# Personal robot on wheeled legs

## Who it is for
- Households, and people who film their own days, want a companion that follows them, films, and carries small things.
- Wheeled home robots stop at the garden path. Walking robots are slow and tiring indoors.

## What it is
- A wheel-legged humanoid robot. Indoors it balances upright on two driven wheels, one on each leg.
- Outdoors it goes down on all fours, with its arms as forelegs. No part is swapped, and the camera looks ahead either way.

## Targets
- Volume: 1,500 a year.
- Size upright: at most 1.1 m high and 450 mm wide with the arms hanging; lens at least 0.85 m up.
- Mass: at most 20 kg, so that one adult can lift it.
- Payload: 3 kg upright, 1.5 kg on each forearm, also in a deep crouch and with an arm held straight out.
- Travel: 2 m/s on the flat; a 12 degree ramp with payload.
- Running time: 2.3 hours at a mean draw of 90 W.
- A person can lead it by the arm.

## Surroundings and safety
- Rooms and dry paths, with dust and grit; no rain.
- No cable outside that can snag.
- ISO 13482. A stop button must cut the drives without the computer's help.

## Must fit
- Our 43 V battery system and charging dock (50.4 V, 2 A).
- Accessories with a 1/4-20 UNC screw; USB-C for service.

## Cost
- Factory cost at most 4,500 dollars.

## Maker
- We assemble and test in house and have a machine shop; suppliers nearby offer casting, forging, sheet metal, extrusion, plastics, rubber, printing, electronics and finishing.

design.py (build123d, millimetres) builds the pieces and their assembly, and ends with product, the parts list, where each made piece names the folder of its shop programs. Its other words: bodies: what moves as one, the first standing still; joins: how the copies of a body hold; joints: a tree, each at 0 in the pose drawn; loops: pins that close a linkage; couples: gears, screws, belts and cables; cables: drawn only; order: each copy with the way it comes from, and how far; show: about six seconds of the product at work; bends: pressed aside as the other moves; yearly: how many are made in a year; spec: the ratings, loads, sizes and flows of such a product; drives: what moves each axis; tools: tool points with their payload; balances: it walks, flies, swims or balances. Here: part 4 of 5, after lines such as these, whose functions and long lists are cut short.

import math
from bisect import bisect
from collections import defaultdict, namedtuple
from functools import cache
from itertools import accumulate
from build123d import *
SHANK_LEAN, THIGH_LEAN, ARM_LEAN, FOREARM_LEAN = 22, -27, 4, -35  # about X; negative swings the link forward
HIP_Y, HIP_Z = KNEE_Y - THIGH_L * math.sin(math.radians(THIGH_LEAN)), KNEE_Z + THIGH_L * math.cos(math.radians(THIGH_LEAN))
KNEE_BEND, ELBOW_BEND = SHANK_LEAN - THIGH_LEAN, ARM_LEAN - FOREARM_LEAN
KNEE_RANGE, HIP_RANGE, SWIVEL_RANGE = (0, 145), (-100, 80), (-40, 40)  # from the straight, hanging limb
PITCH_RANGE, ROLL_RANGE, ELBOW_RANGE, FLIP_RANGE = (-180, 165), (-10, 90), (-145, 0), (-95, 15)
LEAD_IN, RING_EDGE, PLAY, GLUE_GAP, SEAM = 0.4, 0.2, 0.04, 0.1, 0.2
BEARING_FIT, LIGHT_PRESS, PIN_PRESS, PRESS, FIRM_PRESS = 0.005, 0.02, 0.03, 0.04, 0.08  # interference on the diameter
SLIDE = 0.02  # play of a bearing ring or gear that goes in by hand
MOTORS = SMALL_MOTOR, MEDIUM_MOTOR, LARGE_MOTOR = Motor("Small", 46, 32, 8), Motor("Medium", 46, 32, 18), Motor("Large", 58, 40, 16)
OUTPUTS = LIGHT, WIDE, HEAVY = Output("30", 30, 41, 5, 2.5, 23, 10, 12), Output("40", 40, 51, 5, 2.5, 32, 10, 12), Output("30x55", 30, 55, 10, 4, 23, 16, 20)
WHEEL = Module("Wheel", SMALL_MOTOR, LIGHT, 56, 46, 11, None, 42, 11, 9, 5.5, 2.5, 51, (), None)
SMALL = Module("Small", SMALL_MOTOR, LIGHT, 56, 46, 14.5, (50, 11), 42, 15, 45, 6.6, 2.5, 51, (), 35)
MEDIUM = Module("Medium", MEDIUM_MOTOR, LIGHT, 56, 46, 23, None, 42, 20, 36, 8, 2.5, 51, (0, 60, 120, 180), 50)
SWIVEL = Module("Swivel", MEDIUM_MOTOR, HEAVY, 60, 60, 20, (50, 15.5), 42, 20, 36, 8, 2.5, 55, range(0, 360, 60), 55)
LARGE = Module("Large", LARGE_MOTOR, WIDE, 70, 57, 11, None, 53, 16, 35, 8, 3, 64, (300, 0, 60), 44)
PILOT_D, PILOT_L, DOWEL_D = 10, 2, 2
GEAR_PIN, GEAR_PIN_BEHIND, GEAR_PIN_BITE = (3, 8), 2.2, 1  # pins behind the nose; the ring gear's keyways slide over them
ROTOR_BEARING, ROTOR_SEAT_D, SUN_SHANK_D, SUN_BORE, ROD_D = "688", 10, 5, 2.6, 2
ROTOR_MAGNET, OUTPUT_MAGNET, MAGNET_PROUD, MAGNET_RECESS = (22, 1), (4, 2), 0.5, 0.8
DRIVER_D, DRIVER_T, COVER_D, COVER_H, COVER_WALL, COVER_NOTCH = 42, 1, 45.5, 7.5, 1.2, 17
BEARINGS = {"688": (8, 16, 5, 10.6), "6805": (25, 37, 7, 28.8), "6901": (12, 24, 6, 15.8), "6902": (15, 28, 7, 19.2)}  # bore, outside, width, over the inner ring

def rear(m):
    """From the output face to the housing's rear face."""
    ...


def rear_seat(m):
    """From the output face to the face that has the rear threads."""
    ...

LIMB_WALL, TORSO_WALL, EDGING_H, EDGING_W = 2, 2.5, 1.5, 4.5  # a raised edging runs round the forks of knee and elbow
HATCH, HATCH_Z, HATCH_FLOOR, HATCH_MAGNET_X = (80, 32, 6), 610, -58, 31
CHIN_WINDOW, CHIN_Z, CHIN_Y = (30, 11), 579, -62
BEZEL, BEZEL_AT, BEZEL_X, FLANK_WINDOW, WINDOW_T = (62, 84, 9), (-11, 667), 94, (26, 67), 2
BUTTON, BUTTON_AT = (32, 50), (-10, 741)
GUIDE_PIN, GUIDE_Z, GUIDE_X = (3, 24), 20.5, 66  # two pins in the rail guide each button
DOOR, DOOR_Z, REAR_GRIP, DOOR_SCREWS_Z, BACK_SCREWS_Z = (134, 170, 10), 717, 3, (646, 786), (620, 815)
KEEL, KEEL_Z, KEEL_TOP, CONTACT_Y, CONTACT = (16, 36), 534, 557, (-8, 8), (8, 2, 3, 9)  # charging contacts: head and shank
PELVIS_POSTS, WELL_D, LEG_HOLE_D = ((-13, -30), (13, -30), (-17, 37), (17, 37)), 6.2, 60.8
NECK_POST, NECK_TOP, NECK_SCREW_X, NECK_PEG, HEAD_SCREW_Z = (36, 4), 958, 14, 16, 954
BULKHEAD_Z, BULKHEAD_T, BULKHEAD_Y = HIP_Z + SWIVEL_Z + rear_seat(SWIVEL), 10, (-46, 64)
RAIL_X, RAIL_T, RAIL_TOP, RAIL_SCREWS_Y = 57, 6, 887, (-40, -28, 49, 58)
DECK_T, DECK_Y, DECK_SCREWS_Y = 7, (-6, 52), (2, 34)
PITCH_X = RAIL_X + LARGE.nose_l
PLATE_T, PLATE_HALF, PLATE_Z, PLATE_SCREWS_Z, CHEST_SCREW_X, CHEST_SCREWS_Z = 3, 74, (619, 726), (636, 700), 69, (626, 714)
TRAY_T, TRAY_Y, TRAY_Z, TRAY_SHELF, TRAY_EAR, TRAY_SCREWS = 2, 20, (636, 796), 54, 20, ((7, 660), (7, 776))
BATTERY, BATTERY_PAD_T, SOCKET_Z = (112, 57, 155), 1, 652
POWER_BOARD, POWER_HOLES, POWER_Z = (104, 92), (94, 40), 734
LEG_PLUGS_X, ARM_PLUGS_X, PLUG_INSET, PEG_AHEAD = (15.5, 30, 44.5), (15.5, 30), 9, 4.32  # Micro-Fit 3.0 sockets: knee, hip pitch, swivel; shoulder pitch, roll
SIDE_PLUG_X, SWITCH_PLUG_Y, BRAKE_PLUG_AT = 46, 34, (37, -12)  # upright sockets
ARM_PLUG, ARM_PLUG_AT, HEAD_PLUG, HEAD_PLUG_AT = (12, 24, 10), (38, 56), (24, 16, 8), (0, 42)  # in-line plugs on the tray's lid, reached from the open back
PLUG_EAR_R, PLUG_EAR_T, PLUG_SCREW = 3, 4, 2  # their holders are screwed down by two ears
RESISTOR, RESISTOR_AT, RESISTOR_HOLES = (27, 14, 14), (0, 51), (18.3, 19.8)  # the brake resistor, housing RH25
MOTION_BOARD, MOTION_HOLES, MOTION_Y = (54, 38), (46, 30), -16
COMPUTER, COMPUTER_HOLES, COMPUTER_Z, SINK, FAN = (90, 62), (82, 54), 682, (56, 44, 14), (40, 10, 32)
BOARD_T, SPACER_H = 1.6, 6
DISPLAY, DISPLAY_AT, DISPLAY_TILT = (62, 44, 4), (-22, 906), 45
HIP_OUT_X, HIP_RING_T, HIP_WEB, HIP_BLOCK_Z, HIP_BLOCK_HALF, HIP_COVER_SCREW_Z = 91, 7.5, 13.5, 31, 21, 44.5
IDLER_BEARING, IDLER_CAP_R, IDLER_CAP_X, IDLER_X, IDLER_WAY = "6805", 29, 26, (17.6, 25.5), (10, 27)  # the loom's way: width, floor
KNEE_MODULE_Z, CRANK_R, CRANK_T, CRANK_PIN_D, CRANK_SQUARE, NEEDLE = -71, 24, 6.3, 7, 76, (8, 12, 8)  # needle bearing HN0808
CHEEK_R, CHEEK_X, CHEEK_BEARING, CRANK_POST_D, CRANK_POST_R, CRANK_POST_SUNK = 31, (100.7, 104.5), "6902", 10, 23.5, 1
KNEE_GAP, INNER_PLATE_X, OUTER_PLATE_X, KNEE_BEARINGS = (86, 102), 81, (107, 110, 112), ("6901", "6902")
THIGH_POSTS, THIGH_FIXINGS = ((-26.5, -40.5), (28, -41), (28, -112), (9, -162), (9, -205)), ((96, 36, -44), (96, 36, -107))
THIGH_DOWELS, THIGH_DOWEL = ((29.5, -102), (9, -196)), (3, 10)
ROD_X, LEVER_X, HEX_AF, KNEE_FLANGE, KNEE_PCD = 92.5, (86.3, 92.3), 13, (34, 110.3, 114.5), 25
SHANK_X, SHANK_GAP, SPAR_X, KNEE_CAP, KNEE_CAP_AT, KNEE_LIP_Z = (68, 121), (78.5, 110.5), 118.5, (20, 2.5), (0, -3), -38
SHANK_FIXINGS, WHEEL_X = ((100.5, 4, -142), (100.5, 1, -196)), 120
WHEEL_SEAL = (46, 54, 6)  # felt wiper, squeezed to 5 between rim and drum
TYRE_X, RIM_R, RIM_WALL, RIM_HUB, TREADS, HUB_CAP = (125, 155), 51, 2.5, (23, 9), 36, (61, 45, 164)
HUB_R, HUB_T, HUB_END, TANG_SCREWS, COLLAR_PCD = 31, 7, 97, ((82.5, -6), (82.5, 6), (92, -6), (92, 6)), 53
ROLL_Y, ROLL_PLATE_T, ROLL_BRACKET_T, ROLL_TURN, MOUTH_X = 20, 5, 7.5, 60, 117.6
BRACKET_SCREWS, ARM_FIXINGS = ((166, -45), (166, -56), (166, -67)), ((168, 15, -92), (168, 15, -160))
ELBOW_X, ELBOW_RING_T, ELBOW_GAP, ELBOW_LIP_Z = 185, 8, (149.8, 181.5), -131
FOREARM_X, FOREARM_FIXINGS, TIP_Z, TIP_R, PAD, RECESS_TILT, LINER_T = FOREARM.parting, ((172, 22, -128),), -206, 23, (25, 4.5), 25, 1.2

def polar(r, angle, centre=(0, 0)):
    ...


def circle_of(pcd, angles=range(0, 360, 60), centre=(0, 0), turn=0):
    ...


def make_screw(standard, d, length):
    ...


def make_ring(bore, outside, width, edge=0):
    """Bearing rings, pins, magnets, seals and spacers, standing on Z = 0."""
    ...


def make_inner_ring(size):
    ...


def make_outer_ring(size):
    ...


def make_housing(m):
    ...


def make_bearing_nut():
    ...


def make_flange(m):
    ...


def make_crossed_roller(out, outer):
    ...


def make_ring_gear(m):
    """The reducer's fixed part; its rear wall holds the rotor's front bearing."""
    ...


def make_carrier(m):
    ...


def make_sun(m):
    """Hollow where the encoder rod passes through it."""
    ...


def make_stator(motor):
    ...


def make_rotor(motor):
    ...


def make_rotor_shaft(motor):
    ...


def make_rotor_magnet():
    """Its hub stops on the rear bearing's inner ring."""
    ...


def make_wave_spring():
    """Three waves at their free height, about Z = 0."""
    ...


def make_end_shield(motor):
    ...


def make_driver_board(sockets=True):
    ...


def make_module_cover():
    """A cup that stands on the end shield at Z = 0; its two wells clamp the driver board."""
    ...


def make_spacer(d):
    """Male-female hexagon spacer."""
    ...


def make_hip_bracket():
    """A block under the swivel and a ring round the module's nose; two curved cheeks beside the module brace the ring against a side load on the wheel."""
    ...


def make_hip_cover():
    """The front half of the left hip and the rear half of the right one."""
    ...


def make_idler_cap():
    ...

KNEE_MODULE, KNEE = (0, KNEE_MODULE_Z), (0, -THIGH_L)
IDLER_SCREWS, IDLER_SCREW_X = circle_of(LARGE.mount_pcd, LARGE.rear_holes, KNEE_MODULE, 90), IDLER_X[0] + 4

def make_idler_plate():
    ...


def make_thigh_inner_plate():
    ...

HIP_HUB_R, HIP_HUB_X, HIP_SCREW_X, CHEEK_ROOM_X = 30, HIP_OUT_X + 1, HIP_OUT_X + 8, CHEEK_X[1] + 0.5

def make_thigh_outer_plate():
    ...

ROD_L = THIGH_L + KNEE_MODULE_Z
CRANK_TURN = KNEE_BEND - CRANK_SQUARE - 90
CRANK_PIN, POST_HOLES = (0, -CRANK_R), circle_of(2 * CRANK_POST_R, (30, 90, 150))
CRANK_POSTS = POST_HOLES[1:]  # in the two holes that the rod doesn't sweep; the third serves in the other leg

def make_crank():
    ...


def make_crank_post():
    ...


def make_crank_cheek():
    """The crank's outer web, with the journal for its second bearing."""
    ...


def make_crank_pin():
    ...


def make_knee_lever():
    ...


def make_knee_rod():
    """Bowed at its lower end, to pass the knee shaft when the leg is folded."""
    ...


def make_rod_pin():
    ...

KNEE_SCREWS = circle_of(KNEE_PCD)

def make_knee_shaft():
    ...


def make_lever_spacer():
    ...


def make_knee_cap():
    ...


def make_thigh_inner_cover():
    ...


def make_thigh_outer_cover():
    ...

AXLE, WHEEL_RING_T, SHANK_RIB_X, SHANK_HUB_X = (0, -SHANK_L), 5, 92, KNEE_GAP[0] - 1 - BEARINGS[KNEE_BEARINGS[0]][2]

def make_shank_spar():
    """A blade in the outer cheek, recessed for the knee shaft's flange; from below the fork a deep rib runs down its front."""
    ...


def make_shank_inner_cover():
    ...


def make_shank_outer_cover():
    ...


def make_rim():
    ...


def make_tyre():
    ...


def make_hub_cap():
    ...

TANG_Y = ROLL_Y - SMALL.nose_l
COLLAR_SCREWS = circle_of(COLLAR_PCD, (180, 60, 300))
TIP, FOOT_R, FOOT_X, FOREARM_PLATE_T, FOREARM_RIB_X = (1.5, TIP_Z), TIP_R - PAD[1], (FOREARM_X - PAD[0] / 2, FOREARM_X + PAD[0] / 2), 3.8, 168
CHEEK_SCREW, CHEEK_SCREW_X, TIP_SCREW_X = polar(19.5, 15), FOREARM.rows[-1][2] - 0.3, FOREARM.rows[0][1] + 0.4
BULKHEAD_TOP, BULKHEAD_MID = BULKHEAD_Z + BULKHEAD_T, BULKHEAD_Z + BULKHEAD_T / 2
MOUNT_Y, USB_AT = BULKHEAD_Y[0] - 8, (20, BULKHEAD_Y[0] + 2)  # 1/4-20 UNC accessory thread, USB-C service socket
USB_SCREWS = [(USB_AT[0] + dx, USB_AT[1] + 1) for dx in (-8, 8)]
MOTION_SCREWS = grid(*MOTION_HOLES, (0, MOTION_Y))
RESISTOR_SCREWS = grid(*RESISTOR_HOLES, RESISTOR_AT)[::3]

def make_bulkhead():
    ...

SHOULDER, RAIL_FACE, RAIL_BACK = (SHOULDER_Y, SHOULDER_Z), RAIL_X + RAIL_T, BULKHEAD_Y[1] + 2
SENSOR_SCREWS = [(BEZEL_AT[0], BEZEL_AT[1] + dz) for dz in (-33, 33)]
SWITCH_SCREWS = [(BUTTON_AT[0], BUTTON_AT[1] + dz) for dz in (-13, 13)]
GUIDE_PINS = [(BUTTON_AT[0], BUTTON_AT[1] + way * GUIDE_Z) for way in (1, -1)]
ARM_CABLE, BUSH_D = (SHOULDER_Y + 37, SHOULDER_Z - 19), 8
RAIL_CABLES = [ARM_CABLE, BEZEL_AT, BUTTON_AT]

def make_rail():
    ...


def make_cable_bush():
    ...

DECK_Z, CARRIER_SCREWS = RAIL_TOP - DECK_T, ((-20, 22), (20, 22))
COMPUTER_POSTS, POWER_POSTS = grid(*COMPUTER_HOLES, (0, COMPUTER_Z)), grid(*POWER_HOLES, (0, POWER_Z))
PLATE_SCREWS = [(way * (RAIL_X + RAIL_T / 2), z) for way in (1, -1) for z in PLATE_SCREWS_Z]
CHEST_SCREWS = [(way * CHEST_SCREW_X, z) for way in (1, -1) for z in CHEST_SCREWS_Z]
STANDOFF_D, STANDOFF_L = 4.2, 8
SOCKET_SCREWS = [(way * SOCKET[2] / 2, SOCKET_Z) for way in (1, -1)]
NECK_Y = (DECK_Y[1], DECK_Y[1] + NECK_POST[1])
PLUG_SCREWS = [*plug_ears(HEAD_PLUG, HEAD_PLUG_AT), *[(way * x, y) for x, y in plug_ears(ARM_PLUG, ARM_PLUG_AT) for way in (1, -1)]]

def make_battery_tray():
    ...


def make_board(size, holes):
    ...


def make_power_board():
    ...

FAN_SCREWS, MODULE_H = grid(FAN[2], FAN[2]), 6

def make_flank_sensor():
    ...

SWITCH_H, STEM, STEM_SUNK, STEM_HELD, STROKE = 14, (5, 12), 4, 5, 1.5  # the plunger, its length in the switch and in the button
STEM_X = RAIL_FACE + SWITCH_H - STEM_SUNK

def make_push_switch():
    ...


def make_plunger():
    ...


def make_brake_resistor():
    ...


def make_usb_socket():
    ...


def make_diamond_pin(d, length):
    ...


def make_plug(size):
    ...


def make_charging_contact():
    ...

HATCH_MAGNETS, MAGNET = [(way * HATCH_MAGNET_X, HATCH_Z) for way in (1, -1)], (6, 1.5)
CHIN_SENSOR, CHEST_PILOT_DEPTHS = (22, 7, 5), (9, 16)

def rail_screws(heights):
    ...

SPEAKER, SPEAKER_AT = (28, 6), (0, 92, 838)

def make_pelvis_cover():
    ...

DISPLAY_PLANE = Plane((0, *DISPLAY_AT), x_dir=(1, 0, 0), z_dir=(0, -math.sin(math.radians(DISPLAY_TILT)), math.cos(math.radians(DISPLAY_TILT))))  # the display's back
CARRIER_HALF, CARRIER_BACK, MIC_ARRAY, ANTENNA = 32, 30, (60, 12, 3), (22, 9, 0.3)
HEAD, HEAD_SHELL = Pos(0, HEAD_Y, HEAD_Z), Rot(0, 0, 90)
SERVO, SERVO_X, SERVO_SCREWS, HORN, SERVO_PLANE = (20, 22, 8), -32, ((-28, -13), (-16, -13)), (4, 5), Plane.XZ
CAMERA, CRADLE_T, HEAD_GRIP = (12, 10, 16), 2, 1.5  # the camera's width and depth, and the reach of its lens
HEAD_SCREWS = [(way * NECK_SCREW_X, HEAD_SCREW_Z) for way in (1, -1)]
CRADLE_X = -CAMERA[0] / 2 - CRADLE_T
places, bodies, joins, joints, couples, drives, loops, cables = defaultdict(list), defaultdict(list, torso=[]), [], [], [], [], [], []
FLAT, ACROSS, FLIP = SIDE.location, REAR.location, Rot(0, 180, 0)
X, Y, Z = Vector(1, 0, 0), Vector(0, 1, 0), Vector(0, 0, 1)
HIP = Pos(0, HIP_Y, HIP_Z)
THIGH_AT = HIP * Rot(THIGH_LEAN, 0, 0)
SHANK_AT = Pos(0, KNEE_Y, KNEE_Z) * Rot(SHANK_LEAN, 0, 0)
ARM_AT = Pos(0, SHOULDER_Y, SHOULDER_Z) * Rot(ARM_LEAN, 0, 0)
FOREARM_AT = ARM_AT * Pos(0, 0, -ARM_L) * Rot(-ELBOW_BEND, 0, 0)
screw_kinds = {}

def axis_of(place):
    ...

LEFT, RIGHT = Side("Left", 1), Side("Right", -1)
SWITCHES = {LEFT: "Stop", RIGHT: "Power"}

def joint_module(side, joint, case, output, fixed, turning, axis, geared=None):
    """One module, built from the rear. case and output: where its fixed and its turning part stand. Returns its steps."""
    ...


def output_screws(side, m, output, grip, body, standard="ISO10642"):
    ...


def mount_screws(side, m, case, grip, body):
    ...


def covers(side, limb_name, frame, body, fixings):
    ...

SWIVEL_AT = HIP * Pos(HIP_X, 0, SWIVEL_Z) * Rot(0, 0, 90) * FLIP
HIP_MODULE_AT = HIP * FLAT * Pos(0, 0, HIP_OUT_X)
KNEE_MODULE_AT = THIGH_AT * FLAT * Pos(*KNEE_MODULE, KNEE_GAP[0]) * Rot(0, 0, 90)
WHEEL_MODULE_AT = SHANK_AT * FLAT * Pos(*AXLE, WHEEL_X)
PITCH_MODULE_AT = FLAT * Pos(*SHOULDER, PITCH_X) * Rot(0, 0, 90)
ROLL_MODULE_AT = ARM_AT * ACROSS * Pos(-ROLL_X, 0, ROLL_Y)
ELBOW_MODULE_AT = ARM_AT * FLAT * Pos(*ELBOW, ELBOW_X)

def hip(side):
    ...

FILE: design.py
def thigh(side):
    flat, (x0, x1), (inner_size, outer_size) = THIGH_AT * FLAT, KNEE_GAP, KNEE_BEARINGS
    crank_at, lever_at = flat * Pos(*KNEE_MODULE, x0) * Rot(0, 0, CRANK_TURN), flat * Pos(*KNEE, 0) * Rot(0, 0, CRANK_TURN)
    rod_at = flat * Pos(*polar(CRANK_R, CRANK_TURN - 90, KNEE_MODULE), ROD_X)
    inner, outer, shaft = side.put("* thigh inner plate", flat, "thigh"), side.put("* thigh outer plate", flat, "thigh"), side.put("Knee shaft", lever_at, "shank")
    crank, lever, rod = side.put("Crank", crank_at, "crank"), side.put("Knee lever", lever_at * Pos(0, 0, LEVER_X[0]), "shank"), side.put("Knee rod", rod_at, "rod")
    cheek_at = crank_at * Pos(0, 0, -x0)
    cheek, needles = side.put("Crank cheek", cheek_at, "crank"), [side.put("Needle bearing", rod_at * Pos(0, y, 0), "rod") for y in (0, -ROD_L)]
    pins = [side.put("Crank pin", crank_at * Pos(*CRANK_PIN), "crank"), side.put("Rod pin", rod_at * Pos(0, -ROD_L, LEVER_X[0] - ROD_X), "shank")]
    posts = [side.put("Crank post", crank_at * Pos(*spot), "crank") for spot in CRANK_POSTS]
    (ax, ay), (bx, by) = THIGH_DOWELS
    line = Rot(Z=math.degrees(math.atan2(by - ay, bx - ax)))
    dowels = [side.put(pin, flat * Pos(*spot, x0 - THIGH_DOWEL[1] / 2) * line, "thigh") for pin, spot in zip(("Thigh dowel", "Thigh diamond pin"), THIGH_DOWELS)]
    joins.extend([*[[needle, rod, "press"] for needle in needles], *[[dowel, outer, "press"] for dowel in dowels], *[[pin, crank, "press"] for pin in (pins[0], *posts)], [pins[1], lever, "press"]])
    bearings = [side.bearing(inner_size, flat * Pos(*KNEE, x0 - 1 - BEARINGS[inner_size][2]), "shank", "thigh", shaft, inner, "glue", "press"),
                side.bearing(outer_size, flat * Pos(*KNEE, x1 + 1), "shank", "thigh", shaft, outer, "press", "glue"),
                side.bearing(CHEEK_BEARING, flat * Pos(*KNEE_MODULE, CHEEK_ROOM_X), "crank", "thigh", cheek, outer, "glue", "press")]
    side.hinge("knee", "thigh", "shank", lever_at * Pos(0, 0, x0), X, KNEE_RANGE, KNEE_BEND)
    side.hinge("knee crank", "thigh", "crank", crank_at, X)
    side.hinge("knee rod", "crank", "rod", rod_at, X)
    loops.append({"between": [side.name("rod"), side.name("shank")], "at": tuple(side.way((rod_at * Pos(0, -ROD_L, 4)).position)), "axis": tuple(X)})
    return [{"put": [inner]}, side.step(bearings[0], -X, 10), *side.group("knee module", joint_module(side, "knee", KNEE_MODULE_AT, crank_at, "thigh", "crank", X, "knee crank"), -X, 20),
            mount_screws(side, LARGE, KNEE_MODULE_AT, 5, "thigh"), *side.group("crank set", [{"put": [crank]}, side.step([pins[0], *posts], X, 20)], X, 10), output_screws(side, LARGE, crank_at, CRANK_T, "crank"),
            side.fit("Lever spacer", flat * Pos(*KNEE, 0), "shank", X, 5)[1], *side.group("rod set", [{"put": [rod]}, side.step(needles, X, 10), side.step(lever, -X, 10), side.step(pins[1], X, 18)], X, 22),
            side.step(cheek, X, 10), side.screws("ISO10642", 4, 12, cheek_at, CRANK_POSTS, CHEEK_X[1], "crank"),
            *side.group("outer plate set", [{"put": [outer]}, side.step(dowels, -X, 12), side.step(bearings[2], X, 10),
                                            *side.group("knee shaft set", [{"put": [shaft]}, side.step(bearings[1], -X, 45)], X, 45)], X, 45),
            side.screws("ISO10642", 4, 16, flat, THIGH_POSTS[3:], INNER_PLATE_X, "thigh", down=True), side.screws("ISO10642", 4, 20, flat, THIGH_POSTS[:3], x0 - LARGE.nose_l, "thigh", down=True)], lever_at


def leg(side):
    steps, idler = hip(side)
    frame, lever_at = thigh(side)
    flat, shank, wheel = THIGH_AT * FLAT, SHANK_AT * FLAT, WHEEL_MODULE_AT * Pos(0, 0, -WHEEL_X)
    plate = side.put("Idler plate", flat, "thigh")
    rings = side.bearing(IDLER_BEARING, flat * Pos(0, 0, IDLER_X[1] - BEARINGS[IDLER_BEARING][2]), "hip", "thigh", idler, plate, "glue", "press")
    side.hinge("wheel", "shank", "wheel", WHEEL_MODULE_AT, X)
    rim = side.put("Rim", wheel, "wheel")
    steps += [*side.group("thigh frame", frame, X, 80), output_screws(side, MEDIUM, flat * Pos(0, 0, HIP_OUT_X), HIP_SCREW_X - HIP_OUT_X, "thigh", "ISO4762"),
              *side.group("idler set", [{"put": [plate]}, side.step(rings, X, 25)], -X, 30), side.screws("ISO4762", LARGE.screw, 25, flat, IDLER_SCREWS, IDLER_SCREW_X, "thigh", down=True),
              *covers(side, "thigh", THIGH_AT, "thigh", THIGH_FIXINGS),
              side.fit("* shank spar", shank, "shank", X, 35)[1], side.screws("ISO10642", 4, 8, lever_at, KNEE_SCREWS, SPAR_X, "shank"),
              *side.group("wheel module", joint_module(side, "wheel", WHEEL_MODULE_AT, WHEEL_MODULE_AT, "shank", "wheel", X), -X, 20), mount_screws(side, WHEEL, WHEEL_MODULE_AT, WHEEL_RING_T, "shank"),
              *covers(side, "shank", SHANK_AT, "shank", SHANK_FIXINGS)]
    for cap in (shank * Pos(0, 0, SPAR_X), shank * Pos(0, 0, SHANK_X[0] + KNEE_CAP[1]) * FLIP):
        steps += [side.fit("Knee cap", cap * Pos(*KNEE_CAP_AT), "shank", axis_of(cap), 8)[1], side.screws("ISO10642", 4, 10, cap, [(0, 0)], KNEE_CAP[1], "shank")]
    tyre = [{"put": [rim]}, side.fit("Wheel seal", wheel * Pos(0, 0, TYRE_X[0] - WHEEL_SEAL[2]), "wheel", -X, 8, rim, "glue")[1], side.fit("Tyre", wheel * Pos(0, 0, sum(TYRE_X) / 2), "wheel", X, 32, rim, "glue")[1]]
    return steps + [*side.group("wheel set", tyre, X, 12), output_screws(side, WHEEL, WHEEL_MODULE_AT, RIM_HUB[1], "wheel"), side.fit("Hub cap", wheel, "wheel", X, 20, rim, "snap")[1]]


def arm(side):
    flat, across, fore = ARM_AT * FLAT, ARM_AT * ACROSS, FOREARM_AT * FLAT
    roll_axis, elbow_out = axis_of(across) * -side.hand, fore * Pos(0, 0, ELBOW_X)
    side.hinge("shoulder roll", "shoulder", "upper arm", ROLL_MODULE_AT, roll_axis, ROLL_RANGE, after={side.name("shoulder pitch"): -45})  # the arm turns fully in when it is raised ahead of the thigh
    side.hinge("elbow", "upper arm", "forearm", ELBOW_MODULE_AT, X, ELBOW_RANGE, -ELBOW_BEND)
    roll_case = ROLL_MODULE_AT * Rot(0, 0, -ROLL_TURN)
    roll = [*joint_module(side, "shoulder roll", roll_case, ROLL_MODULE_AT, "shoulder", "upper arm", roll_axis),
            side.fit("Roll plate", across, "shoulder", axis_of(across), 18)[1], mount_screws(side, SMALL, roll_case, ROLL_PLATE_T, "shoulder")]
    steps = [{"put": [side.put("* arm spar", flat, "upper arm")]}, *side.group("elbow module", joint_module(side, "elbow", ELBOW_MODULE_AT, elbow_out, "upper arm", "forearm", X), -X, 20),
             mount_screws(side, SMALL, ELBOW_MODULE_AT, ELBOW_RING_T, "upper arm"), side.fit("* roll bracket", across, "upper arm", axis_of(across), 10)[1],
             side.screws("ISO10642", 4, 16, across, [(-x, z) for x, z in BRACKET_SCREWS], ROLL_Y + ROLL_BRACKET_T, "upper arm"), *side.group("roll set", roll, -axis_of(across), 60),
             output_screws(side, SMALL, ROLL_MODULE_AT, ROLL_BRACKET_T, "upper arm"), *covers(side, "arm", ARM_AT, "upper arm", ARM_FIXINGS),
             side.fit("* slot flap", ARM_AT, "upper arm", axis_of(ARM_AT), 6, f"{side.word} arm inner cover-1", "glue")[1],
             side.fit("* forearm spar", fore, "forearm", X, 40)[1], output_screws(side, SMALL, elbow_out, FOREARM_PLATE_T, "forearm")]
    steps += [*covers(side, "forearm", FOREARM_AT, "forearm", FOREARM_FIXINGS), side.screws("ISO10642", 2.5, 6, fore, [CHEEK_SCREW], CHEEK_SCREW_X, "forearm"),
              side.screws("ISO10642", 2.5, 10, fore, [TIP], TIP_SCREW_X, "forearm", down=True)]
    cover, tip = f"{side.word} forearm inner cover-1", Plane(FOREARM_AT)
    return steps + [side.fit("Elbow liner", FOREARM_AT, "forearm", -axis_of(FOREARM_AT * Rot(-RECESS_TILT, 0, 0)), 120, cover, "glue")[1],
                    side.fit("Tip pad", fore * Pos(*TIP, FOREARM_X), "forearm", -tip.z_dir, 30, f"{side.word} forearm spar-1", "glue")[1]]


def rail(side):
    side.hinge("shoulder pitch", "torso", "shoulder", PITCH_MODULE_AT, X, PITCH_RANGE, ARM_LEAN)
    module = joint_module(side, "shoulder pitch", PITCH_MODULE_AT, PITCH_MODULE_AT * Rot(0, 0, ARM_LEAN), "torso", "shoulder", X)
    steps = [{"put": [side.put("* rail", FLAT, "torso")]}, *side.group("shoulder module", module, -X, 20), mount_screws(side, LARGE, PITCH_MODULE_AT, RAIL_T, "torso")]
    steps += [side.fit("Cable bush", FLAT * Pos(*spot, RAIL_X), "torso", -X, 8, f"{side.word} rail-1", "press")[1] for spot in RAIL_CABLES]
    steps += [side.fit("Guide pin", FLAT * Pos(*spot, RAIL_X), "torso", X, 10, f"{side.word} rail-1", "press")[1] for spot in GUIDE_PINS]
    sensor, stem_at = side.put("Flank sensor", FLAT * Pos(*BEZEL_AT, RAIL_FACE), "torso"), FLAT * Pos(*BUTTON_AT, STEM_X)
    switch = [side.put(f"{SWITCHES[side]} switch", FLAT * Pos(*BUTTON_AT, RAIL_FACE), "torso"), side.put(f"{SWITCHES[side]} plunger", stem_at, "button")]
    joints.append({"name": f"{SWITCHES[side].lower()} button", "type": "slide", "on": "torso", "moves": side.name("button"), "at": tuple(side.way(stem_at.position)), "axis": tuple(side.way(-X)),
                   "range": [0, STROKE], "holds_by": switch})
    for unit, spots in ((sensor, SENSOR_SCREWS), (switch, SWITCH_SCREWS)):
        steps += [side.step(unit, X, 8), side.screws("ISO7380", 3, 8, FLAT, spots, RAIL_FACE + 2, "torso")]
    return [*side.group("rail set", steps, X, 70), side.screws("ISO7380", 4, 14, FLAT, [(y, BULKHEAD_MID) for y in RAIL_SCREWS_Y], RAIL_FACE, "torso")]

def shoulder(side):
    """The arm's screws go in through the collar's key way; with the arm swung back, a straight key clears the chest at all four."""
    flat, rearward = ARM_AT * FLAT, axis_of(ARM_AT * ACROSS)
    inner, outer = (side.screws("ISO7380", 4, 14, ARM_AT * ACROSS, [(-x, z) for x, z in pair], TANG_Y + ROLL_PLATE_T, "shoulder")["put"] for pair in (TANG_SCREWS[:2], TANG_SCREWS[2:]))
    way_in = [tuple(side.way(move)) for move in (rearward * 16, X * (TANG_SCREWS[2][0] - TANG_SCREWS[0][0]), rearward * 45)]
    return [side.fit("* shoulder hub", flat, "shoulder", X, 40)[1], output_screws(side, LARGE, flat * Pos(0, 0, PITCH_X) * Rot(0, 0, 90), HUB_T, "shoulder"),
            side.fit("* collar", ARM_AT, "shoulder", X, 40)[1], side.screws("ISO7380", 3, 8, flat, COLLAR_SCREWS, PITCH_X + HUB_T + 3, "shoulder"), *side.group("arm", arm(side), X, 60),
            {"put": inner, "path": way_in}, side.step(outer, rearward, 60)]


def board_set(carrier, posts, far_face, piece, centre):
    """Pressed-in standoffs on a sheet, and the board on them; far_face: a frame on the sheet's back, Z toward the board."""
    way, standoffs = axis_of(far_face), [LEFT.put("Standoff", far_face * Pos(*spot), "torso") for spot in posts]
    joins.extend([standoff, carrier, "press"] for standoff in standoffs)
    return [{"put": [carrier]}, LEFT.step(standoffs, -way, 10), LEFT.fit(piece, far_face * Pos(0, centre, STANDOFF_L), "torso", way, 10)[1], LEFT.screws("ISO7380", 3, 6, far_face, posts, STANDOFF_L + BOARD_T, "torso")]


FORWARD = Plane.XZ.location  # sketch (x, z), Z to the front
COMPUTER_AT = ACROSS * Pos(0, COMPUTER_Z, BULKHEAD_Y[0] - PLATE_T + STANDOFF_L)
POWER_AT = FORWARD * Pos(0, POWER_Z, STANDOFF_L - TRAY_Y - TRAY_T)
MOTION_AT = Pos(0, MOTION_Y, BULKHEAD_TOP + SPACER_H)


def head():
    side, body, servo_at = LEFT, "head", HEAD * SERVO_PLANE.location
    back, servo, horn = side.put("Head back", HEAD_SHELL, "torso"), side.put("Servo case", servo_at, "torso"), side.put("Servo output", HEAD * FLAT * Pos(0, 0, SERVO_X + SERVO[0] - 4), body)
    joints.append({"name": "camera flip", "type": "hinge", "on": "torso", "moves": body, "at": tuple(HEAD.position), "axis": tuple(X), "range": list(FLIP_RANGE)})
    drives.append({"joint": "camera flip", "by": [servo, horn], "rated": 0.15, "peak": 0.45, "speed": 170, "brake": False})
    cradle, step = side.fit("Camera cradle", HEAD * FLAT * Pos(0, 0, CRADLE_X), body, X, 8, horn, "glue")
    return [{"put": [back]}, side.fit("Neck post", ACROSS * Pos(0, 0, NECK_Y[0]), "torso", -Z, 20)[1], side.step([servo, horn], -Y, 15), side.screws("TAPPING", 2.2, 13, servo_at, SERVO_SCREWS, SERVO[2] / 2, "torso"),
            step, side.fit("Camera", HEAD, body, -Y, 15, cradle, "glue")[1], side.fit("Head window", HEAD_SHELL, "torso", -Y, 60)[1], side.screws("TAPPING", 2.2, 13, ACROSS, HEAD_SCREWS, NECK_Y[1] + HEAD_GRIP, "torso")]


def chest():
    side, here = LEFT, Pos()
    shell, hatch = side.put("Chest", here, "torso"), side.put("Hatch", here, "hatch")
    steps = [{"put": [shell]}, side.fit("Scoop insert", here, "torso", -Y, 70, shell, "glue")[1], side.fit("Chin window", ACROSS * Pos(0, CHIN_Z, CHIN_Y), "torso", -Y, 8, shell, "glue")[1],
             side.fit("Chin sensor", ACROSS * Pos(0, CHIN_Z, CHIN_Y + WINDOW_T), "torso", Y, 10, shell, "glue")[1]]
    for flank in (LEFT, RIGHT):
        bezel, step = flank.fit("* bezel", here, "torso", -X, 15, shell, "glue")
        steps += [step, flank.fit("* collar ring", here, "torso", X, 40, shell, "glue")[1], flank.fit("Flank window", FLAT * Pos(*BEZEL_AT, BEZEL_X - WINDOW_T), "torso", X, 6, bezel, "glue")[1]]
    lid = [{"put": [hatch]}]
    for spot in HATCH_MAGNETS:
        keeper, step = side.fit("Hatch magnet", ACROSS * Pos(*spot, HATCH_FLOOR), "torso", -Y, 12, shell, "glue")
        magnet, other = side.fit("Hatch magnet", ACROSS * Pos(*spot, HATCH_FLOOR - MAGNET[1]), "hatch", Y, 5, hatch, "glue")
        steps, lid = steps + [step], lid + [other]
    joints.append({"name": "hatch", "type": "slide", "on": "torso", "moves": "hatch", "at": (0, HATCH_FLOOR, HATCH_Z), "axis": tuple(-Y), "range": [0, 15], "loose": True, "holds_by": [magnet, keeper]})
    return [*side.group("chest set", steps, -Y, 150), side.screws("TAPPING", 2.9, 9.5, ACROSS, CHEST_SCREWS, BULKHEAD_Y[0], "torso"), *side.group("hatch set", lid, -Y, 15)], shell


def robot():
    side, here, both = LEFT, Pos(), (LEFT, RIGHT)
    pelvis = side.put("Pelvis cover", here, "torso")
    contacts = [side.fit("Charging contact", Pos(0, HIP_Y + y, KEEL_Z), "torso", -Z, 12, pelvis, "glue")[1] for y in CONTACT_Y]
    steps = [{"put": [side.put("Bulkhead", here, "torso")]}, *side.group("pelvis set", [{"put": [pelvis]}, *contacts], -Z, 20), side.screws("ISO7380", 3, 8, here, PELVIS_POSTS, BULKHEAD_Z - TORSO_WALL, "torso", down=True)]
    for s in both:
        steps += [*s.group("leg", leg(s), -Z, 90), s.screws("ISO4762", SWIVEL.screw, 16, SWIVEL_AT, circle_of(SWIVEL.mount_pcd), -rear_seat(SWIVEL) - BULKHEAD_T, "torso", down=True)]
    steps += [side.fit("Brake resistor", Pos(*RESISTOR_AT, BULKHEAD_TOP), "torso", Z, 8)[1], side.screws("ISO7380", 3, 8, here, RESISTOR_SCREWS, BULKHEAD_TOP + 2, "torso")]
    steps += [side.fit("USB socket", Pos(*USB_AT, BULKHEAD_TOP), "torso", Z, 8)[1], side.screws("ISO4762", 2, 6, here, USB_SCREWS, BULKHEAD_TOP + 2, "torso"),
              side.step([side.put("Board spacer", Pos(*spot, BULKHEAD_TOP), "torso") for spot in MOTION_SCREWS], Z, 8), side.fit("Motion board", MOTION_AT, "torso", Z, 10)[1],
              side.screws("ISO7380", 3, 6, here, MOTION_SCREWS, BULKHEAD_TOP + SPACER_H + BOARD_T, "torso"), *rail(LEFT)]
    tray = [*board_set(sheet := side.put("Battery tray", here, "torso"), POWER_POSTS, FORWARD * Pos(0, 0, -TRAY_Y - TRAY_T), "Power board", POWER_Z),
            side.fit("Battery socket", FORWARD * Pos(0, SOCKET_Z, -TRAY_Y), "torso", -Y, 12)[1], side.screws("ISO10642", 2.5, 6, ACROSS, SOCKET_SCREWS, TRAY_Y + TRAY_T, "torso")]
    tray += [*[s.fit("Arm plug", Pos(*ARM_PLUG_AT, TRAY_Z[1]), "torso", Z, 8)[1] for s in both], side.fit("Head plug", Pos(*HEAD_PLUG_AT, TRAY_Z[1]), "torso", Z, 8)[1],
             side.screws("ISO4762", PLUG_SCREW, 6, here, PLUG_SCREWS, TRAY_Z[1] + PLUG_EAR_T, "torso")]
    tray[1:1] = [s.fit("Clinch nut", FLAT * Pos(*spot, RAIL_X - TRAY_T) * FLIP, "torso", -X, 3, sheet, "press")[1] for s in both for spot in TRAY_SCREWS]
    steps += [*side.group("tray set", tray, -X, 30), side.fit("Deck", here, "torso", Z, 15)[1], *rail(RIGHT)]
    for s in both:
        steps += [s.screws("ISO7380", 3, 10, FLAT, TRAY_SCREWS, RAIL_FACE, "torso"), s.screws("ISO7380", 3, 12, FLAT, [(y, RAIL_TOP - DECK_T / 2) for y in DECK_SCREWS_Y], RAIL_FACE, "torso")]
    plate_at, sink = ACROSS * Pos(0, 0, BULKHEAD_Y[0] - PLATE_T), BOARD_T + MODULE_H
    computer = [*board_set(side.put("Board plate", plate_at, "torso"), COMPUTER_POSTS, plate_at, "Computer", COMPUTER_Z), side.fit("Heat sink", COMPUTER_AT * Pos(0, 0, sink), "torso", Y, 10)[1],
                side.fit("Fan", COMPUTER_AT * Pos(0, 0, sink + SINK[2]), "torso", Y, 10)[1], side.screws("ISO4762", 3, 30, COMPUTER_AT, FAN_SCREWS, sink + SINK[2] + FAN[1], "torso")]
    steps += [*side.group("computer set", computer, -Y, 50), side.screws("ISO7380", 3, 8, plate_at, PLATE_SCREWS, 0, "torso", down=True)]
    carrier, step = side.fit("Display carrier", here, "torso", Z, 10)
    steps += [step, side.screws("ISO7380", 3, 8, here, CARRIER_SCREWS, RAIL_TOP + 3, "torso"), side.fit("Display", DISPLAY_PLANE.location, "torso", DISPLAY_PLANE.z_dir, 10, carrier, "glue")[1],
              side.fit("Microphone array", Pos(0, 4, DISPLAY_PLANE.from_local_coords((0, DISPLAY[1] / 2)).Z), "torso", Z, 8, carrier, "glue")[1],
              *[s.fit("Antenna", FLAT * Pos(-4, RAIL_TOP + 12, CARRIER_HALF + GLUE_GAP), "torso", X, 5, carrier, "glue")[1] for s in both]]
    front, shell = chest()
    steps += [*front, *[s.fit("* button", here, "button", X, 30, f"{SWITCHES[s]} plunger-1", "snap")[1] for s in both], side.fit("Visor", here, "torso", Z, 90, shell, "glue")[1],
              *side.group("head set", head(), Z, 160), side.screws("ISO7380", 3, 12, ACROSS, [(way * NECK_SCREW_X, RAIL_TOP - DECK_T / 2) for way in (1, -1)], NECK_Y[1], "torso"), *shoulder(LEFT), *shoulder(RIGHT)]
    back = side.put("Back", here, "torso")
    speaker = side.fit("Speaker", ACROSS * Pos(0, SPEAKER_AT[2], SPEAKER_AT[1] - SPEAKER[1]), "torso", -Y, 10, back, "glue")[1]
    pack = side.put("Battery", Pos(0, TRAY_Y + TRAY_T + BATTERY_PAD_T, TRAY_Z[0] + TRAY_T), "torso")
    pad = side.fit("Battery pad", ACROSS * Pos(0, 0, TRAY_Y + TRAY_T), "torso", -Y, 10, pack, "glue")[1]
    return steps + [*side.group("back set", [{"put": [back]}, speaker], Y, 80), side.screws("ISO7380", 3, 8, ACROSS, rail_screws(BACK_SCREWS_Z), RAIL_BACK + REAR_GRIP, "torso"),
                    *side.group("battery set", [{"put": [pack]}, pad], Y, 90), side.fit("Battery door", here, "torso", Y, 45)[1],
                    side.screws("ISO7380", 3, 8, ACROSS, rail_screws(DOOR_SCREWS_Z), RAIL_BACK + REAR_GRIP, "torso")]


order = robot()


# ---- Cables
# Rails
#   43 V drives: battery (12S, 36 to 50 V, 40 A, own protection) > XT60 > power board: 30 A fuse, two MOSFET switches in series > ten limb sockets, each behind a 10 A slow fuse in a holder.
#     The stop switch (left flank) has a contact in the gate line of each MOSFET switch, and cuts all drives without the computer. The motion board's watchdog opens the first
#     47 ms after its last pulse, and its controller the second; it reads the voltage behind both, and so proves each at every start.
#     Above 53 V a chopper puts the brake resistor (7.8 A, 410 W in pulses) across this rail, so that braking needs no room in the battery.
#     The power button (right flank) starts the converters, and the motion board then holds them on. A second press is only read: the robot lowers itself, shuts its computer down and lets go.
#   12 V, 3 A: power board's converter > computer, fan.    5 V, 3 A: power board's converter > motion board, servo, chin sensor.
#   Charging: the dock holds the constant-current charger, 50.4 V, 2 A > two keel contacts > diode on the power board > battery.
# Drives: each of the 14 stators plugs into its module's driver board with three phase pins (9 A rated, 20 A for a second) and two for its thermistor; both encoders sit on that board. No joint has a brake.
#   Looms carry 43 V and its return, each on two cores of 0.5 mm2 and two contacts (13 A, twice that for a second), and a CAN FD pair. Five leave the power board for each side; amperes rated and peak,
#   at top speed: hip swivel 4, 8; hip pitch 5, 13; knee > wheel 9, 20; shoulder pitch 7, 10; in-line plug > roll > elbow 6, 14. The controller shares out the battery's 30 A.
#   Every loom and lead has all its cores, but is drawn as one cord; the looms in the arms and shanks are flat, and drawn at their thickness
#   The motion board (balance, inertial sensor, watchdog) reaches the CAN lines through the power board, and gives the servo its pulses.
#   CAN to ISO 11898-2: one line runs from wheel to wheel and one from elbow to elbow, each terminated at these two ends only. Swivels, hip pitches, shoulder pitches and the motion board are short stubs.
# Computer: head camera, flank cameras, display, microphones, speaker, antennas, fan, USB-C service socket, and the link to the motion board.
#   Camera, servo and speaker plug in on the tray's lid; the chin sensor's lead is long enough to be plugged in before the chest is closed.
HERE, LOOM, FLAT_LEAD, LEAD = Pos(), 3.5, 2, 1.5
PLUG_R, PLUG_Z = 16, COVER_H - COVER_WALL - LOOM / 2  # the driver board's two sockets, from the module's axis and behind its rear face
LOOP_X, LOOP_R, LOOP_ENDS, HUB_WRAP = 70.5, (32.4, 44.8), (125, -5), 110  # the shoulder's loop, on the hub and in the skirt: radii, and the angles where it leaves them
LOOP_TURN, LOOP_BEND = LOOP_ENDS[0] + HUB_WRAP, ((43, 6), (38.6, 9), (34.2, 7))  # where its bend begins; the bend's radii, and degrees past that
POWER_Y, POWER_EDGE, COMPUTER_Y, MOTION_Z = POWER_AT.position.Y - BOARD_T - 2, POWER_BOARD[1] / 2 - 3, COMPUTER_AT.position.Y + BOARD_T + 5, MOTION_AT.position.Z + BOARD_T + 1.5


def run(body, frame, *points):
    return [(body, frame, *point) for point in points]


def socket(body, case, m, way, flat=False):
    """From the driver board's socket out through the cover's notch; a round loom fans out into its plug at the board's rim."""
    return run(body, case, *[(0, way * r, -rear(m) - PLUG_Z) for r in ((PLUG_R, COVER_D / 2 - 3) if flat else (DRIVER_D / 2,)) + (COVER_D / 2,)])


def terminator(body, case, m):
    """The driver at each end of a CAN line has a plug in its second socket, with the 120 ohm resistor in a sleeved loop."""
    return run(body, case, *[(x, -r, -rear(m) - PLUG_Z) for x, r in ((-3, PLUG_R + 1), (-3, PLUG_R + 3), (0, PLUG_R + 6), (3, PLUG_R + 3), (3, PLUG_R + 1))])


def round_x(body, frame, *spots):
    """Points given by x, radius and angle about the frame's X axis."""
    return run(body, frame, *[(x, *polar(r, angle)) for x, r, angle in spots])


def at_computer(z):
    return (36, COMPUTER_Y + 4, z), (36, COMPUTER_Y, z)


def at_power(x, y):
    """Into an upright socket on the power board."""
    return (x, POWER_Y - 7, POWER_Z + y), (x, POWER_Y - 2, POWER_Z + y)


def looms(side):
    low, high, roll_case = POWER_Z - POWER_EDGE, POWER_Z + POWER_EDGE, ROLL_MODULE_AT * Rot(0, 0, -ROLL_TURN)
    torso, down, up = lambda *points: run("torso", HERE, *points), lambda x: ((x, POWER_Y, low), (x, POWER_Y, low - 10)), lambda x: ((x, POWER_Y, high), (x, POWER_Y, high + 10))
    (knee_x, hip_x, swivel_x), (pitch_x, roll_x), plug_z, way = LEG_PLUGS_X, ARM_PLUGS_X, TRAY_Z[1] + ARM_PLUG[2] / 2, IDLER_WAY[1] + LOOM / 2 + 0.2
    side.cable(LOOM, *torso(*down(swivel_x), (38, 9, 664), (24, 8, 650), (17.5, 9, 638), (21, 10.5, 628)), *socket("torso", SWIVEL_AT, SWIVEL, 1)[::-1])
    side.cable(LOOM, *torso(*down(hip_x), (24, 4, 664), (13, 6, 642), (12, 9, 615), (9, 6, 598), (7, -5, 585), (7, -9, 572), (13, -2, 561)),
               *run("hip", HIP, (24.5, -2.5, 47), (31.5, -2.5, 41), (34, -1.5, 31)), *socket("hip", HIP_MODULE_AT, MEDIUM, 1)[::-1])
    # The knee's loom crosses the hip pitch joint on its axis, so its length hardly changes; its bow in the thigh has 14 mm of slack, and the hip's ends take 7
    side.cable(LOOM, *torso(*down(knee_x), (13, 6, 664), (8, 9, 642), (8, 15, 615), (7, 19, 598), (6, 27, 586), (6, 29, 573), (12, 23, 562)),
               *run("hip", HIP, (23.5, 2.5, 47), (29.5, 2.5, 41.5), (31.3, 2, 33), (way, 0.8, 21), (way, 0, 4)),
               *run("thigh", THIGH_AT, (way, -5.5, -9), (way, -7.5, -20), (way, 0, -30), (way, 12, -36), (30, 22, -43.5), (31, 32, -49), (32.5, 35.3, -58), (34, 32, -67.5)), *socket("thigh", KNEE_MODULE_AT, LARGE, -1)[::-1])
    side.cable(2.8, *socket("thigh", KNEE_MODULE_AT, LARGE, 1), *run("thigh", THIGH_AT, (34.3, -29, -73.5), (34.3, -32, -81), (34.3, -27, -91), (34.3, -14, -99), (34, 4, -101), (35, 16, -101), (42, 23.5, -101),
                                                                      (55, 26, -102), (65, 30, -110), (72, 35, -117.5), (79, 37, -124), (86.5, 30.5, -134), (89, 16, -136.5), (89, 4, -141), (86, -3, -153), (83.5, -4.5, -175),
                                                                      (83.8, -2.5, -204), (81.5, -1.5, -214)),
               *round_x("shank", SHANK_AT, (76.5, 19.5, 57), (74, 18.5, 86), (73.5, 18, 120), (73.5, 18, 160), (73.5, 20, 200)),
               *run("shank", SHANK_AT, (73.5, -17, -30), (74.8, -14.3, -62), (79, -8, -110), (82, -3, -170), (81.8, 0, -215)), *socket("shank", WHEEL_MODULE_AT, WHEEL, 1)[::-1])
    side.cable(LOOM, *torso(*up(pitch_x), (16.4, 3, 802), (16.6, -12, 816), (16.8, -19, 830), (17, -14, 841)), *socket("torso", PITCH_MODULE_AT, LARGE, 1)[::-1])
    side.cable(LOOM, *torso(*up(roll_x), (31, 14, 797), (33, 23, plug_z), (37, 36, plug_z), (ARM_PLUG_AT[0], ARM_PLUG_AT[1] - ARM_PLUG[1] / 2, plug_z)))
    # The arm's flat loom crosses the shoulder pitch joint as a rolling loop, out along the collar's skirt and back along the hub; some of it still lies on both at either end of the joint's range
    side.cable(FLAT_LEAD, *torso((ARM_PLUG_AT[0], ARM_PLUG_AT[1] + ARM_PLUG[1] / 2, plug_z), (38, 75, 803), (37, 79, 812), (37, 72, 822), (41, 60, 824), (49, 55.3, 824), (RAIL_X, *ARM_CABLE), (RAIL_FACE, *ARM_CABLE)),
               *round_x("torso", Pos(0, *SHOULDER), (68.5, 43, -21), *[(LOOP_X, LOOP_R[1], angle) for angle in range(LOOP_ENDS[1], LOOP_TURN + 1, 10)]),
               *round_x("shoulder", Pos(0, *SHOULDER), *[(LOOP_X, r, LOOP_TURN + past) for r, past in LOOP_BEND], *[(LOOP_X, LOOP_R[0], LOOP_TURN - back) for back in range(0, HUB_WRAP + 1, 10)]),
               *round_x("shoulder", ARM_AT, (71, 34, 106), (74, 36.5, 93), (81, 36.5, 87)),
               *run("shoulder", ARM_AT, (91, 2.5, 29), (98, 3.5, 17), (104, 4.3, 10.5), (110.5, 3.6, 9.5), (114.8, -0.5, 11), (116.5, -6, 13), (117.7, -13, 14.4), (119.6, -19, 13.5)), *socket("shoulder", roll_case, SMALL, 1, flat=True)[-2::-1])
    side.cable(FLAT_LEAD, *socket("shoulder", roll_case, SMALL, -1, flat=True), *run("upper arm", ARM_AT, (167.5, -22, -16), (168, -22, -26), (161, -23, -40), (156, -21, -60), (156, -17, -100), (157, -6, -150), (157, 0, -172),
                                                                         (155, 0, -182.4), (149.5, 0, -183.9), (145, 0, -184.8), (143, 0, -190)), *socket("upper arm", ELBOW_MODULE_AT, SMALL, 1, flat=True)[:1])
    for last in (("shank", WHEEL_MODULE_AT, WHEEL), ("upper arm", ELBOW_MODULE_AT, SMALL)):
        side.cable(0.8, *terminator(*last))
    side.cable(FLAT_LEAD, *torso((RAIL_FACE, *BEZEL_AT), (52, *BEZEL_AT), (40, -16, 667), *at_computer(667)))
    side.cable(FLAT_LEAD, *torso((RAIL_FACE, *BUTTON_AT), (RAIL_X, *BUTTON_AT), (50, -10, 745), (46, -8, 758), (SIDE_PLUG_X, -3, 766), *at_power(SIDE_PLUG_X, SWITCH_PLUG_Y)))


def harness():
    torso = lambda *points: run("torso", HERE, *points)
    down = lambda x, z: ((x, -8, 803), (x, -18, 775), (28 + x / 2, -22, 730), (36, -24, z + 10), *at_computer(z))
    low, high, plug_z, (plug_front, plug_back) = POWER_Z - POWER_EDGE, POWER_Z + POWER_EDGE, TRAY_Z[1] + HEAD_PLUG[2] / 2, (HEAD_PLUG_AT[1] + way * HEAD_PLUG[1] / 2 for way in (-1, 1))
    for side, y in zip((LEFT, RIGHT), CONTACT_Y):
        side.cable(3.5, *torso((3.6, TRAY_Y - 8, SOCKET_Z), (3.6, 5, 652), (3.6, -4, 659), (3.6, -1, 671), (3.6, POWER_Y - 2, 680), (3.6, POWER_Y, low)))
        LEFT.cable(FLAT_LEAD, *torso((0, HIP_Y + y, KEEL_Z + CONTACT[3]), (0, HIP_Y + y, 560), (0, 14 + y / 4, 600), (3, 12 + y / 4, 630), (26, -2 + y / 4, 655), (42, -3 + y / 4, 700), (SIDE_PLUG_X, -4, 726 + y / 4), *at_power(SIDE_PLUG_X, y / 4)))
    for y in (-1, 1):
        LEFT.cable(FLAT_LEAD, *torso((RESISTOR[0] / 2 * y + 8 * y, RESISTOR_AT[1], BULKHEAD_TOP + RESISTOR[2] / 2), (23 * y, 44, 625), (15 * y, 32, 628), (14 + 2 * y, 16, 630), (33 + y, 0, 648), (47, -7 + y, 690), (47, -6, 714 + y), *at_power(BRAKE_PLUG_AT[0], BRAKE_PLUG_AT[1] + 2 * y)))
    LEFT.cable(3, *torso((0, POWER_Y, high), (0, POWER_Y, high + 9), (2, 2, 795), (10, -9, 786), (30, -14, 750), (45, -16, 700), (42, -20, 680), *at_computer(674)))  # 12 V
    RIGHT.cable(FLAT_LEAD, *torso(*at_power(SIDE_PLUG_X, 0)[::-1], (SIDE_PLUG_X, -4, 729), (46, -9, 700), (42, -12, 645), (35, -14, 630), (MOTION_BOARD[0] / 2 - 3, MOTION_Y, MOTION_Z)))
    LEFT.cable(FLAT_LEAD, *torso((MOTION_BOARD[0] / 2 - 3, MOTION_Y, MOTION_Z), (35, -15, 630), (42, -16, 645), (43, -24, 662), (37, -30, 670), (36, COMPUTER_Y, 670.5)))
    LEFT.cable(FLAT_LEAD, *torso((USB_AT[0], USB_AT[1] + 6, BULKHEAD_TOP + 2), (22, -35.5, 618), (29.5, -35.5, 619.5), (33, -33, 627), (33, -31, 640), (33, -27, 656), (34, -30, 664), (34.5, COMPUTER_Y, 665)))
    LEFT.cable(LEAD, *torso((0, CHIN_Y + WINDOW_T + CHIN_SENSOR[2], CHIN_Z), (-2, -50, 580), (-12, -47, 586), (-24, -50, 598), (-28, -51, 620), (-28, -56, 650), (-25, -58, 690), (-14, -58, 702), (-3, -58, 690),
                            (0, -57, 650), (0, -51, 630), (0, -42, MOTION_Z), (0, -31, MOTION_Z)))
    RIGHT.cable(LEAD, *torso((FAN[0] / 2, -14, 674), (28, -14, 674), (35, -21, 674), *at_computer(674)))
    LEFT.cable(FLAT_LEAD, *run("torso", DISPLAY_PLANE.location, (0, 0, 0), (0, 0, -8)), *torso((0, -6, 894), (0, 6, 888), (0, 8, 878), (0, 2, 830), *down(0, 698)))
    RIGHT.cable(LEAD, *torso((20, 10, 923), (19, 16, 921), (12, 19, 905), (7, 17, 887), (6, 10, 830), *down(6, 694)))  # microphones
    LEFT.cable(LEAD, *torso((0, SPEAKER_AT[1] - SPEAKER[1], SPEAKER_AT[2]), (4, 79, 837), (24, 78, 850), (28, 76, 828), (20, 66, 808), (13, 56, plug_z), (10, plug_back, plug_z)))
    LEFT.cable(LEAD, *torso((10, plug_front, plug_z), (9, 22, plug_z), (7, 6, 804), *down(6, 694)))  # speaker
    neck = ((7.4, 47, 950), (7.4, 47, 938), (7.4, 44, 920), (7.4, 34, 895), (7.4, 33, 880), (6, 36, 835), (5, HEAD_PLUG_AT[1], TRAY_Z[1] + HEAD_PLUG[2] + 8), (5, HEAD_PLUG_AT[1], TRAY_Z[1] + HEAD_PLUG[2]))
    LEFT.cable(FLAT_LEAD, *run("head", HEAD, (CAMERA[0] / 2, 0, 0), (12, 0, 0)), *run("torso", HEAD, (22, 5, 0), (22, 15, -2), (13, 22, -10)), *torso(*neck))  # it twists on the flip axis
    LEFT.cable(FLAT_LEAD, *torso((5, plug_front, plug_z), (6, 22, plug_z), (9, 6, 805), *down(10, 691)))  # camera
    RIGHT.cable(LEAD, *run("torso", HEAD, (-SERVO_X - SERVO[0] / 2, SERVO[2] / 2, -3), (21, 12, -3), (13, 21, -10)), *torso(*neck))
    RIGHT.cable(LEAD, *torso((5, plug_front, plug_z), (5, 22, plug_z), (9, 2, 803), (10, -12, 775), (10, -7, 715), (10, -6, 690), (9, -5, 650), (0, 5, 638), (0, 7, 629), (0, 0, MOTION_Z)))  # servo
    for side in (LEFT, RIGHT):
        side.cable(LEAD, *torso((CARRIER_HALF + 0.4, -4, RAIL_TOP + 12), (36, -7, 896), (36, -13, 884), (36, -21, 850), (36, -20, 800), (39, -20, 730), (39, -23, 700), *at_computer(688)))  # antenna


looms(LEFT), looms(RIGHT), harness()


def copies(piece, shape):
    return [place * shape for place in places[piece]]


def screw_copies(piece):
    return copies(piece, make_screw(*screw_kinds[piece]))


if __name__ == "__main__":
    assembly = Compound(children=[
        *copies("Pelvis cover", make_pelvis_cover()),  # Pelvis cover
        *copies("Charging contact", make_charging_contact()),  # Charging contact
        *copies("Bulkhead", make_bulkhead()),  # Bulkhead
        *copies("Medium housing", make_housing(MEDIUM)),  # Medium housing
        *copies("Output flange 30", make_flange(SMALL)),  # Output flange 30
        *copies("Swivel housing", make_housing(SWIVEL)),  # Swivel housing
        *copies("Wheel housing", make_housing(WHEEL)),  # Wheel housing
        *copies("Output flange 30x55", make_flange(SWIVEL)),  # Output flange 30x55
        *copies("Crossed roller 30x55 inner ring", make_crossed_roller(HEAVY, False)),  # Crossed roller 30x55 inner ring
        *copies("Crossed roller 30x55 outer ring", make_crossed_roller(HEAVY, True)),  # Crossed roller 30x55 outer ring
        *copies("Bearing nut", make_bearing_nut()),  # Bearing nut
        *copies("Wave spring", make_wave_spring()),  # Wave spring
        *copies("Crossed roller 30 inner ring", make_crossed_roller(LIGHT, False)),  # Crossed roller 30 inner ring
        *copies("Crossed roller 30 outer ring", make_crossed_roller(LIGHT, True)),  # Crossed roller 30 outer ring
        *copies("Reducer 36 ring gear", make_ring_gear(MEDIUM)),  # Reducer 36 ring gear
        *copies("Reducer 36 carrier", make_carrier(MEDIUM)),  # Reducer 36 carrier
        *copies("Reducer 36 sun", make_sun(MEDIUM)),  # Reducer 36 sun
        *copies("Medium stator", make_stator(MEDIUM_MOTOR)),  # Medium stator
        *copies("Medium rotor", make_rotor(MEDIUM_MOTOR)),  # Medium rotor
        *copies("Medium rotor shaft", make_rotor_shaft(MEDIUM_MOTOR)),  # Medium rotor shaft
        *copies("End shield 46", make_end_shield(SMALL_MOTOR)),  # End shield 46
        *copies("Bearing 688 inner ring", make_inner_ring("688")),  # Bearing 688 inner ring
        *copies("Bearing 688 outer ring", make_outer_ring("688")),  # Bearing 688 outer ring
        *copies("Gear pin", make_ring(0, *GEAR_PIN, 0.3)),  # Gear pin
        *copies("Rotor encoder magnet", make_rotor_magnet()),  # Rotor encoder magnet
        *copies("Encoder rod 50", make_ring(0, ROD_D - SLIDE, MEDIUM.rod_l, RING_EDGE)),  # Encoder rod 50
        *copies("Encoder rod 55", make_ring(0, ROD_D - SLIDE, SWIVEL.rod_l, RING_EDGE)),  # Encoder rod 55
        *copies("Output encoder magnet", make_ring(ROD_D + PLAY, *OUTPUT_MAGNET)),  # Output encoder magnet
        *copies("Driver board", make_driver_board()),  # Driver board
        *copies("Module cover", make_module_cover()),  # Module cover
        *copies("Output dowel", make_ring(0, DOWEL_D, LIGHT.dowel_l)),  # Output dowel
        *copies("Long output dowel", make_ring(0, DOWEL_D, HEAVY.dowel_l)),  # Long output dowel
        *copies("Hip bracket", make_hip_bracket()),  # Hip bracket
        *copies("Idler cap", make_idler_cap()),  # Idler cap

        *copies("Left hip cover", make_hip_cover()),  # Left hip cover
        *copies("Right hip cover", make_hip_cover(-1)),  # Right hip cover
        *copies("Left thigh inner plate", make_thigh_inner_plate()),  # Left thigh inner plate
        *copies("Left thigh outer plate", make_thigh_outer_plate()),  # Left thigh outer plate
        *copies("Knee shaft", make_knee_shaft()),  # Knee shaft
        *copies("Crank", make_crank()),  # Crank
        *copies("Crank cheek", make_crank_cheek()),  # Crank cheek
        *copies("Crank post", make_crank_post()),  # Crank post
        *copies("Crank pin", make_crank_pin()),  # Crank pin
        *copies("Thigh dowel", make_ring(0, *THIGH_DOWEL, 0.3)),  # Thigh dowel
        *copies("Thigh diamond pin", make_diamond_pin(*THIGH_DOWEL)),  # Thigh diamond pin
        *copies("Knee lever", make_knee_lever()),  # Knee lever
        *copies("Knee rod", make_knee_rod()),  # Knee rod
        *copies("Needle bearing", make_ring(NEEDLE[0] + 0.05, NEEDLE[1] + PRESS, NEEDLE[2])),  # Needle bearing
        *copies("Rod pin", make_rod_pin()),  # Rod pin
        *copies("Bearing 6901 inner ring", make_inner_ring("6901")),  # Bearing 6901 inner ring
        *copies("Bearing 6901 outer ring", make_outer_ring("6901")),  # Bearing 6901 outer ring
        *copies("Bearing 6902 inner ring", make_inner_ring("6902")),  # Bearing 6902 inner ring
        *copies("Bearing 6902 outer ring", make_outer_ring("6902")),  # Bearing 6902 outer ring
        *copies("Large housing", make_housing(LARGE)),  # Large housing
        *copies("Output flange 40", make_flange(LARGE)),  # Output flange 40
        *copies("Crossed roller 40 inner ring", make_crossed_roller(WIDE, False)),  # Crossed roller 40 inner ring
        *copies("Crossed roller 40 outer ring", make_crossed_roller(WIDE, True)),  # Crossed roller 40 outer ring
        *copies("Reducer 35 ring gear", make_ring_gear(LARGE)),  # Reducer 35 ring gear
        *copies("Reducer 35 carrier", make_carrier(LARGE)),  # Reducer 35 carrier
        *copies("Reducer 35 sun", make_sun(LARGE)),  # Reducer 35 sun
        *copies("Large stator", make_stator(LARGE_MOTOR)),  # Large stator
        *copies("Large rotor", make_rotor(LARGE_MOTOR)),  # Large rotor
        *copies("Large rotor shaft", make_rotor_shaft(LARGE_MOTOR)),  # Large rotor shaft
        *copies("End shield 58", make_end_shield(LARGE_MOTOR)),  # End shield 58
        *copies("Encoder rod 44", make_ring(0, ROD_D - SLIDE, LARGE.rod_l, RING_EDGE)),  # Encoder rod 44
        *copies("Lever spacer", make_lever_spacer()),  # Lever spacer
        *copies("Idler plate", make_idler_plate()),  # Idler plate
        *copies("Bearing 6805 inner ring", make_inner_ring("6805")),  # Bearing 6805 inner ring
        *copies("Bearing 6805 outer ring", make_outer_ring("6805")),  # Bearing 6805 outer ring
        *copies("Rim", make_rim()),  # Rim
        *copies("Left thigh inner cover", make_thigh_inner_cover()),  # Left thigh inner cover
        *copies("Left thigh outer cover", make_thigh_outer_cover()),  # Left thigh outer cover
        *copies("Left shank spar", make_shank_spar()),  # Left shank spar
        *copies("Small housing", make_housing(SMALL)),  # Small housing
        *copies("Reducer 9 ring gear", make_ring_gear(WHEEL)),  # Reducer 9 ring gear
        *copies("Reducer 9 carrier", make_carrier(WHEEL)),  # Reducer 9 carrier
        *copies("Reducer 9 sun", make_sun(WHEEL)),  # Reducer 9 sun
        *copies("Small stator", make_stator(SMALL_MOTOR)),  # Small stator
        *copies("Small rotor", make_rotor(SMALL_MOTOR)),  # Small rotor
        *copies("Small rotor shaft", make_rotor_shaft(SMALL_MOTOR)),  # Small rotor shaft
        *copies("Left shank inner cover", make_shank_inner_cover()),  # Left shank inner cover
        *copies("Left shank outer cover", make_shank_outer_cover()),  # Left shank outer cover
        *copies("Knee cap", make_knee_cap()),  # Knee cap
        *copies("Wheel seal", make_ring(*WHEEL_SEAL)),  # Wheel seal
        *copies("Tyre", make_tyre()),  # Tyre
        *copies("Hub cap", make_hub_cap()),  # Hub cap
        *copies("Right thigh inner plate", make_thigh_inner_plate(-1)),  # Right thigh inner plate
        *copies("Right thigh outer plate", make_thigh_outer_plate(-1)),  # Right thigh outer plate
        *copies("Right thigh inner cover", make_thigh_inner_cover(-1)),  # Right thigh inner cover
        *copies("Right thigh outer cover", make_thigh_outer_cover(-1)),  # Right thigh outer cover
        *copies("Right shank spar", make_shank_spar(-1)),  # Right shank spar
        *copies("Right shank inner cover", make_shank_inner_cover(-1)),  # Right shank inner cover
        *copies("Right shank outer cover", make_shank_outer_cover(-1)),  # Right shank outer cover
        *copies("USB socket", make_usb_socket()),  # USB socket
        *copies("Board spacer", make_spacer(3)),  # Board spacer
        *copies("Motion board", make_board(MOTION_BOARD, MOTION_HOLES)),  # Motion board
        *copies("Left rail", make_rail()),  # Left rail
        *copies("Cable bush", make_cable_bush()),  # Cable bush
        *copies("Guide pin", make_ring(0, *GUIDE_PIN, 0.3)),  # Guide pin
        *copies("Brake resistor", make_brake_resistor()),  # Brake resistor
        *copies("Arm plug", make_plug(ARM_PLUG)),  # Arm plug
        *copies("Head plug", make_plug(HEAD_PLUG)),  # Head plug
        *copies("Flank sensor", make_flank_sensor()),  # Flank sensor
        *copies("Stop switch", make_push_switch()),  # Stop switch
        *copies("Stop plunger", make_plunger()),  # Stop plunger
        *copies("Battery tray", make_battery_tray()),  # Battery tray
        *copies("Standoff", make_ring(3, STANDOFF_D, STANDOFF_L)),  # Standoff
        *copies("Power board", make_power_board()),  # Power board
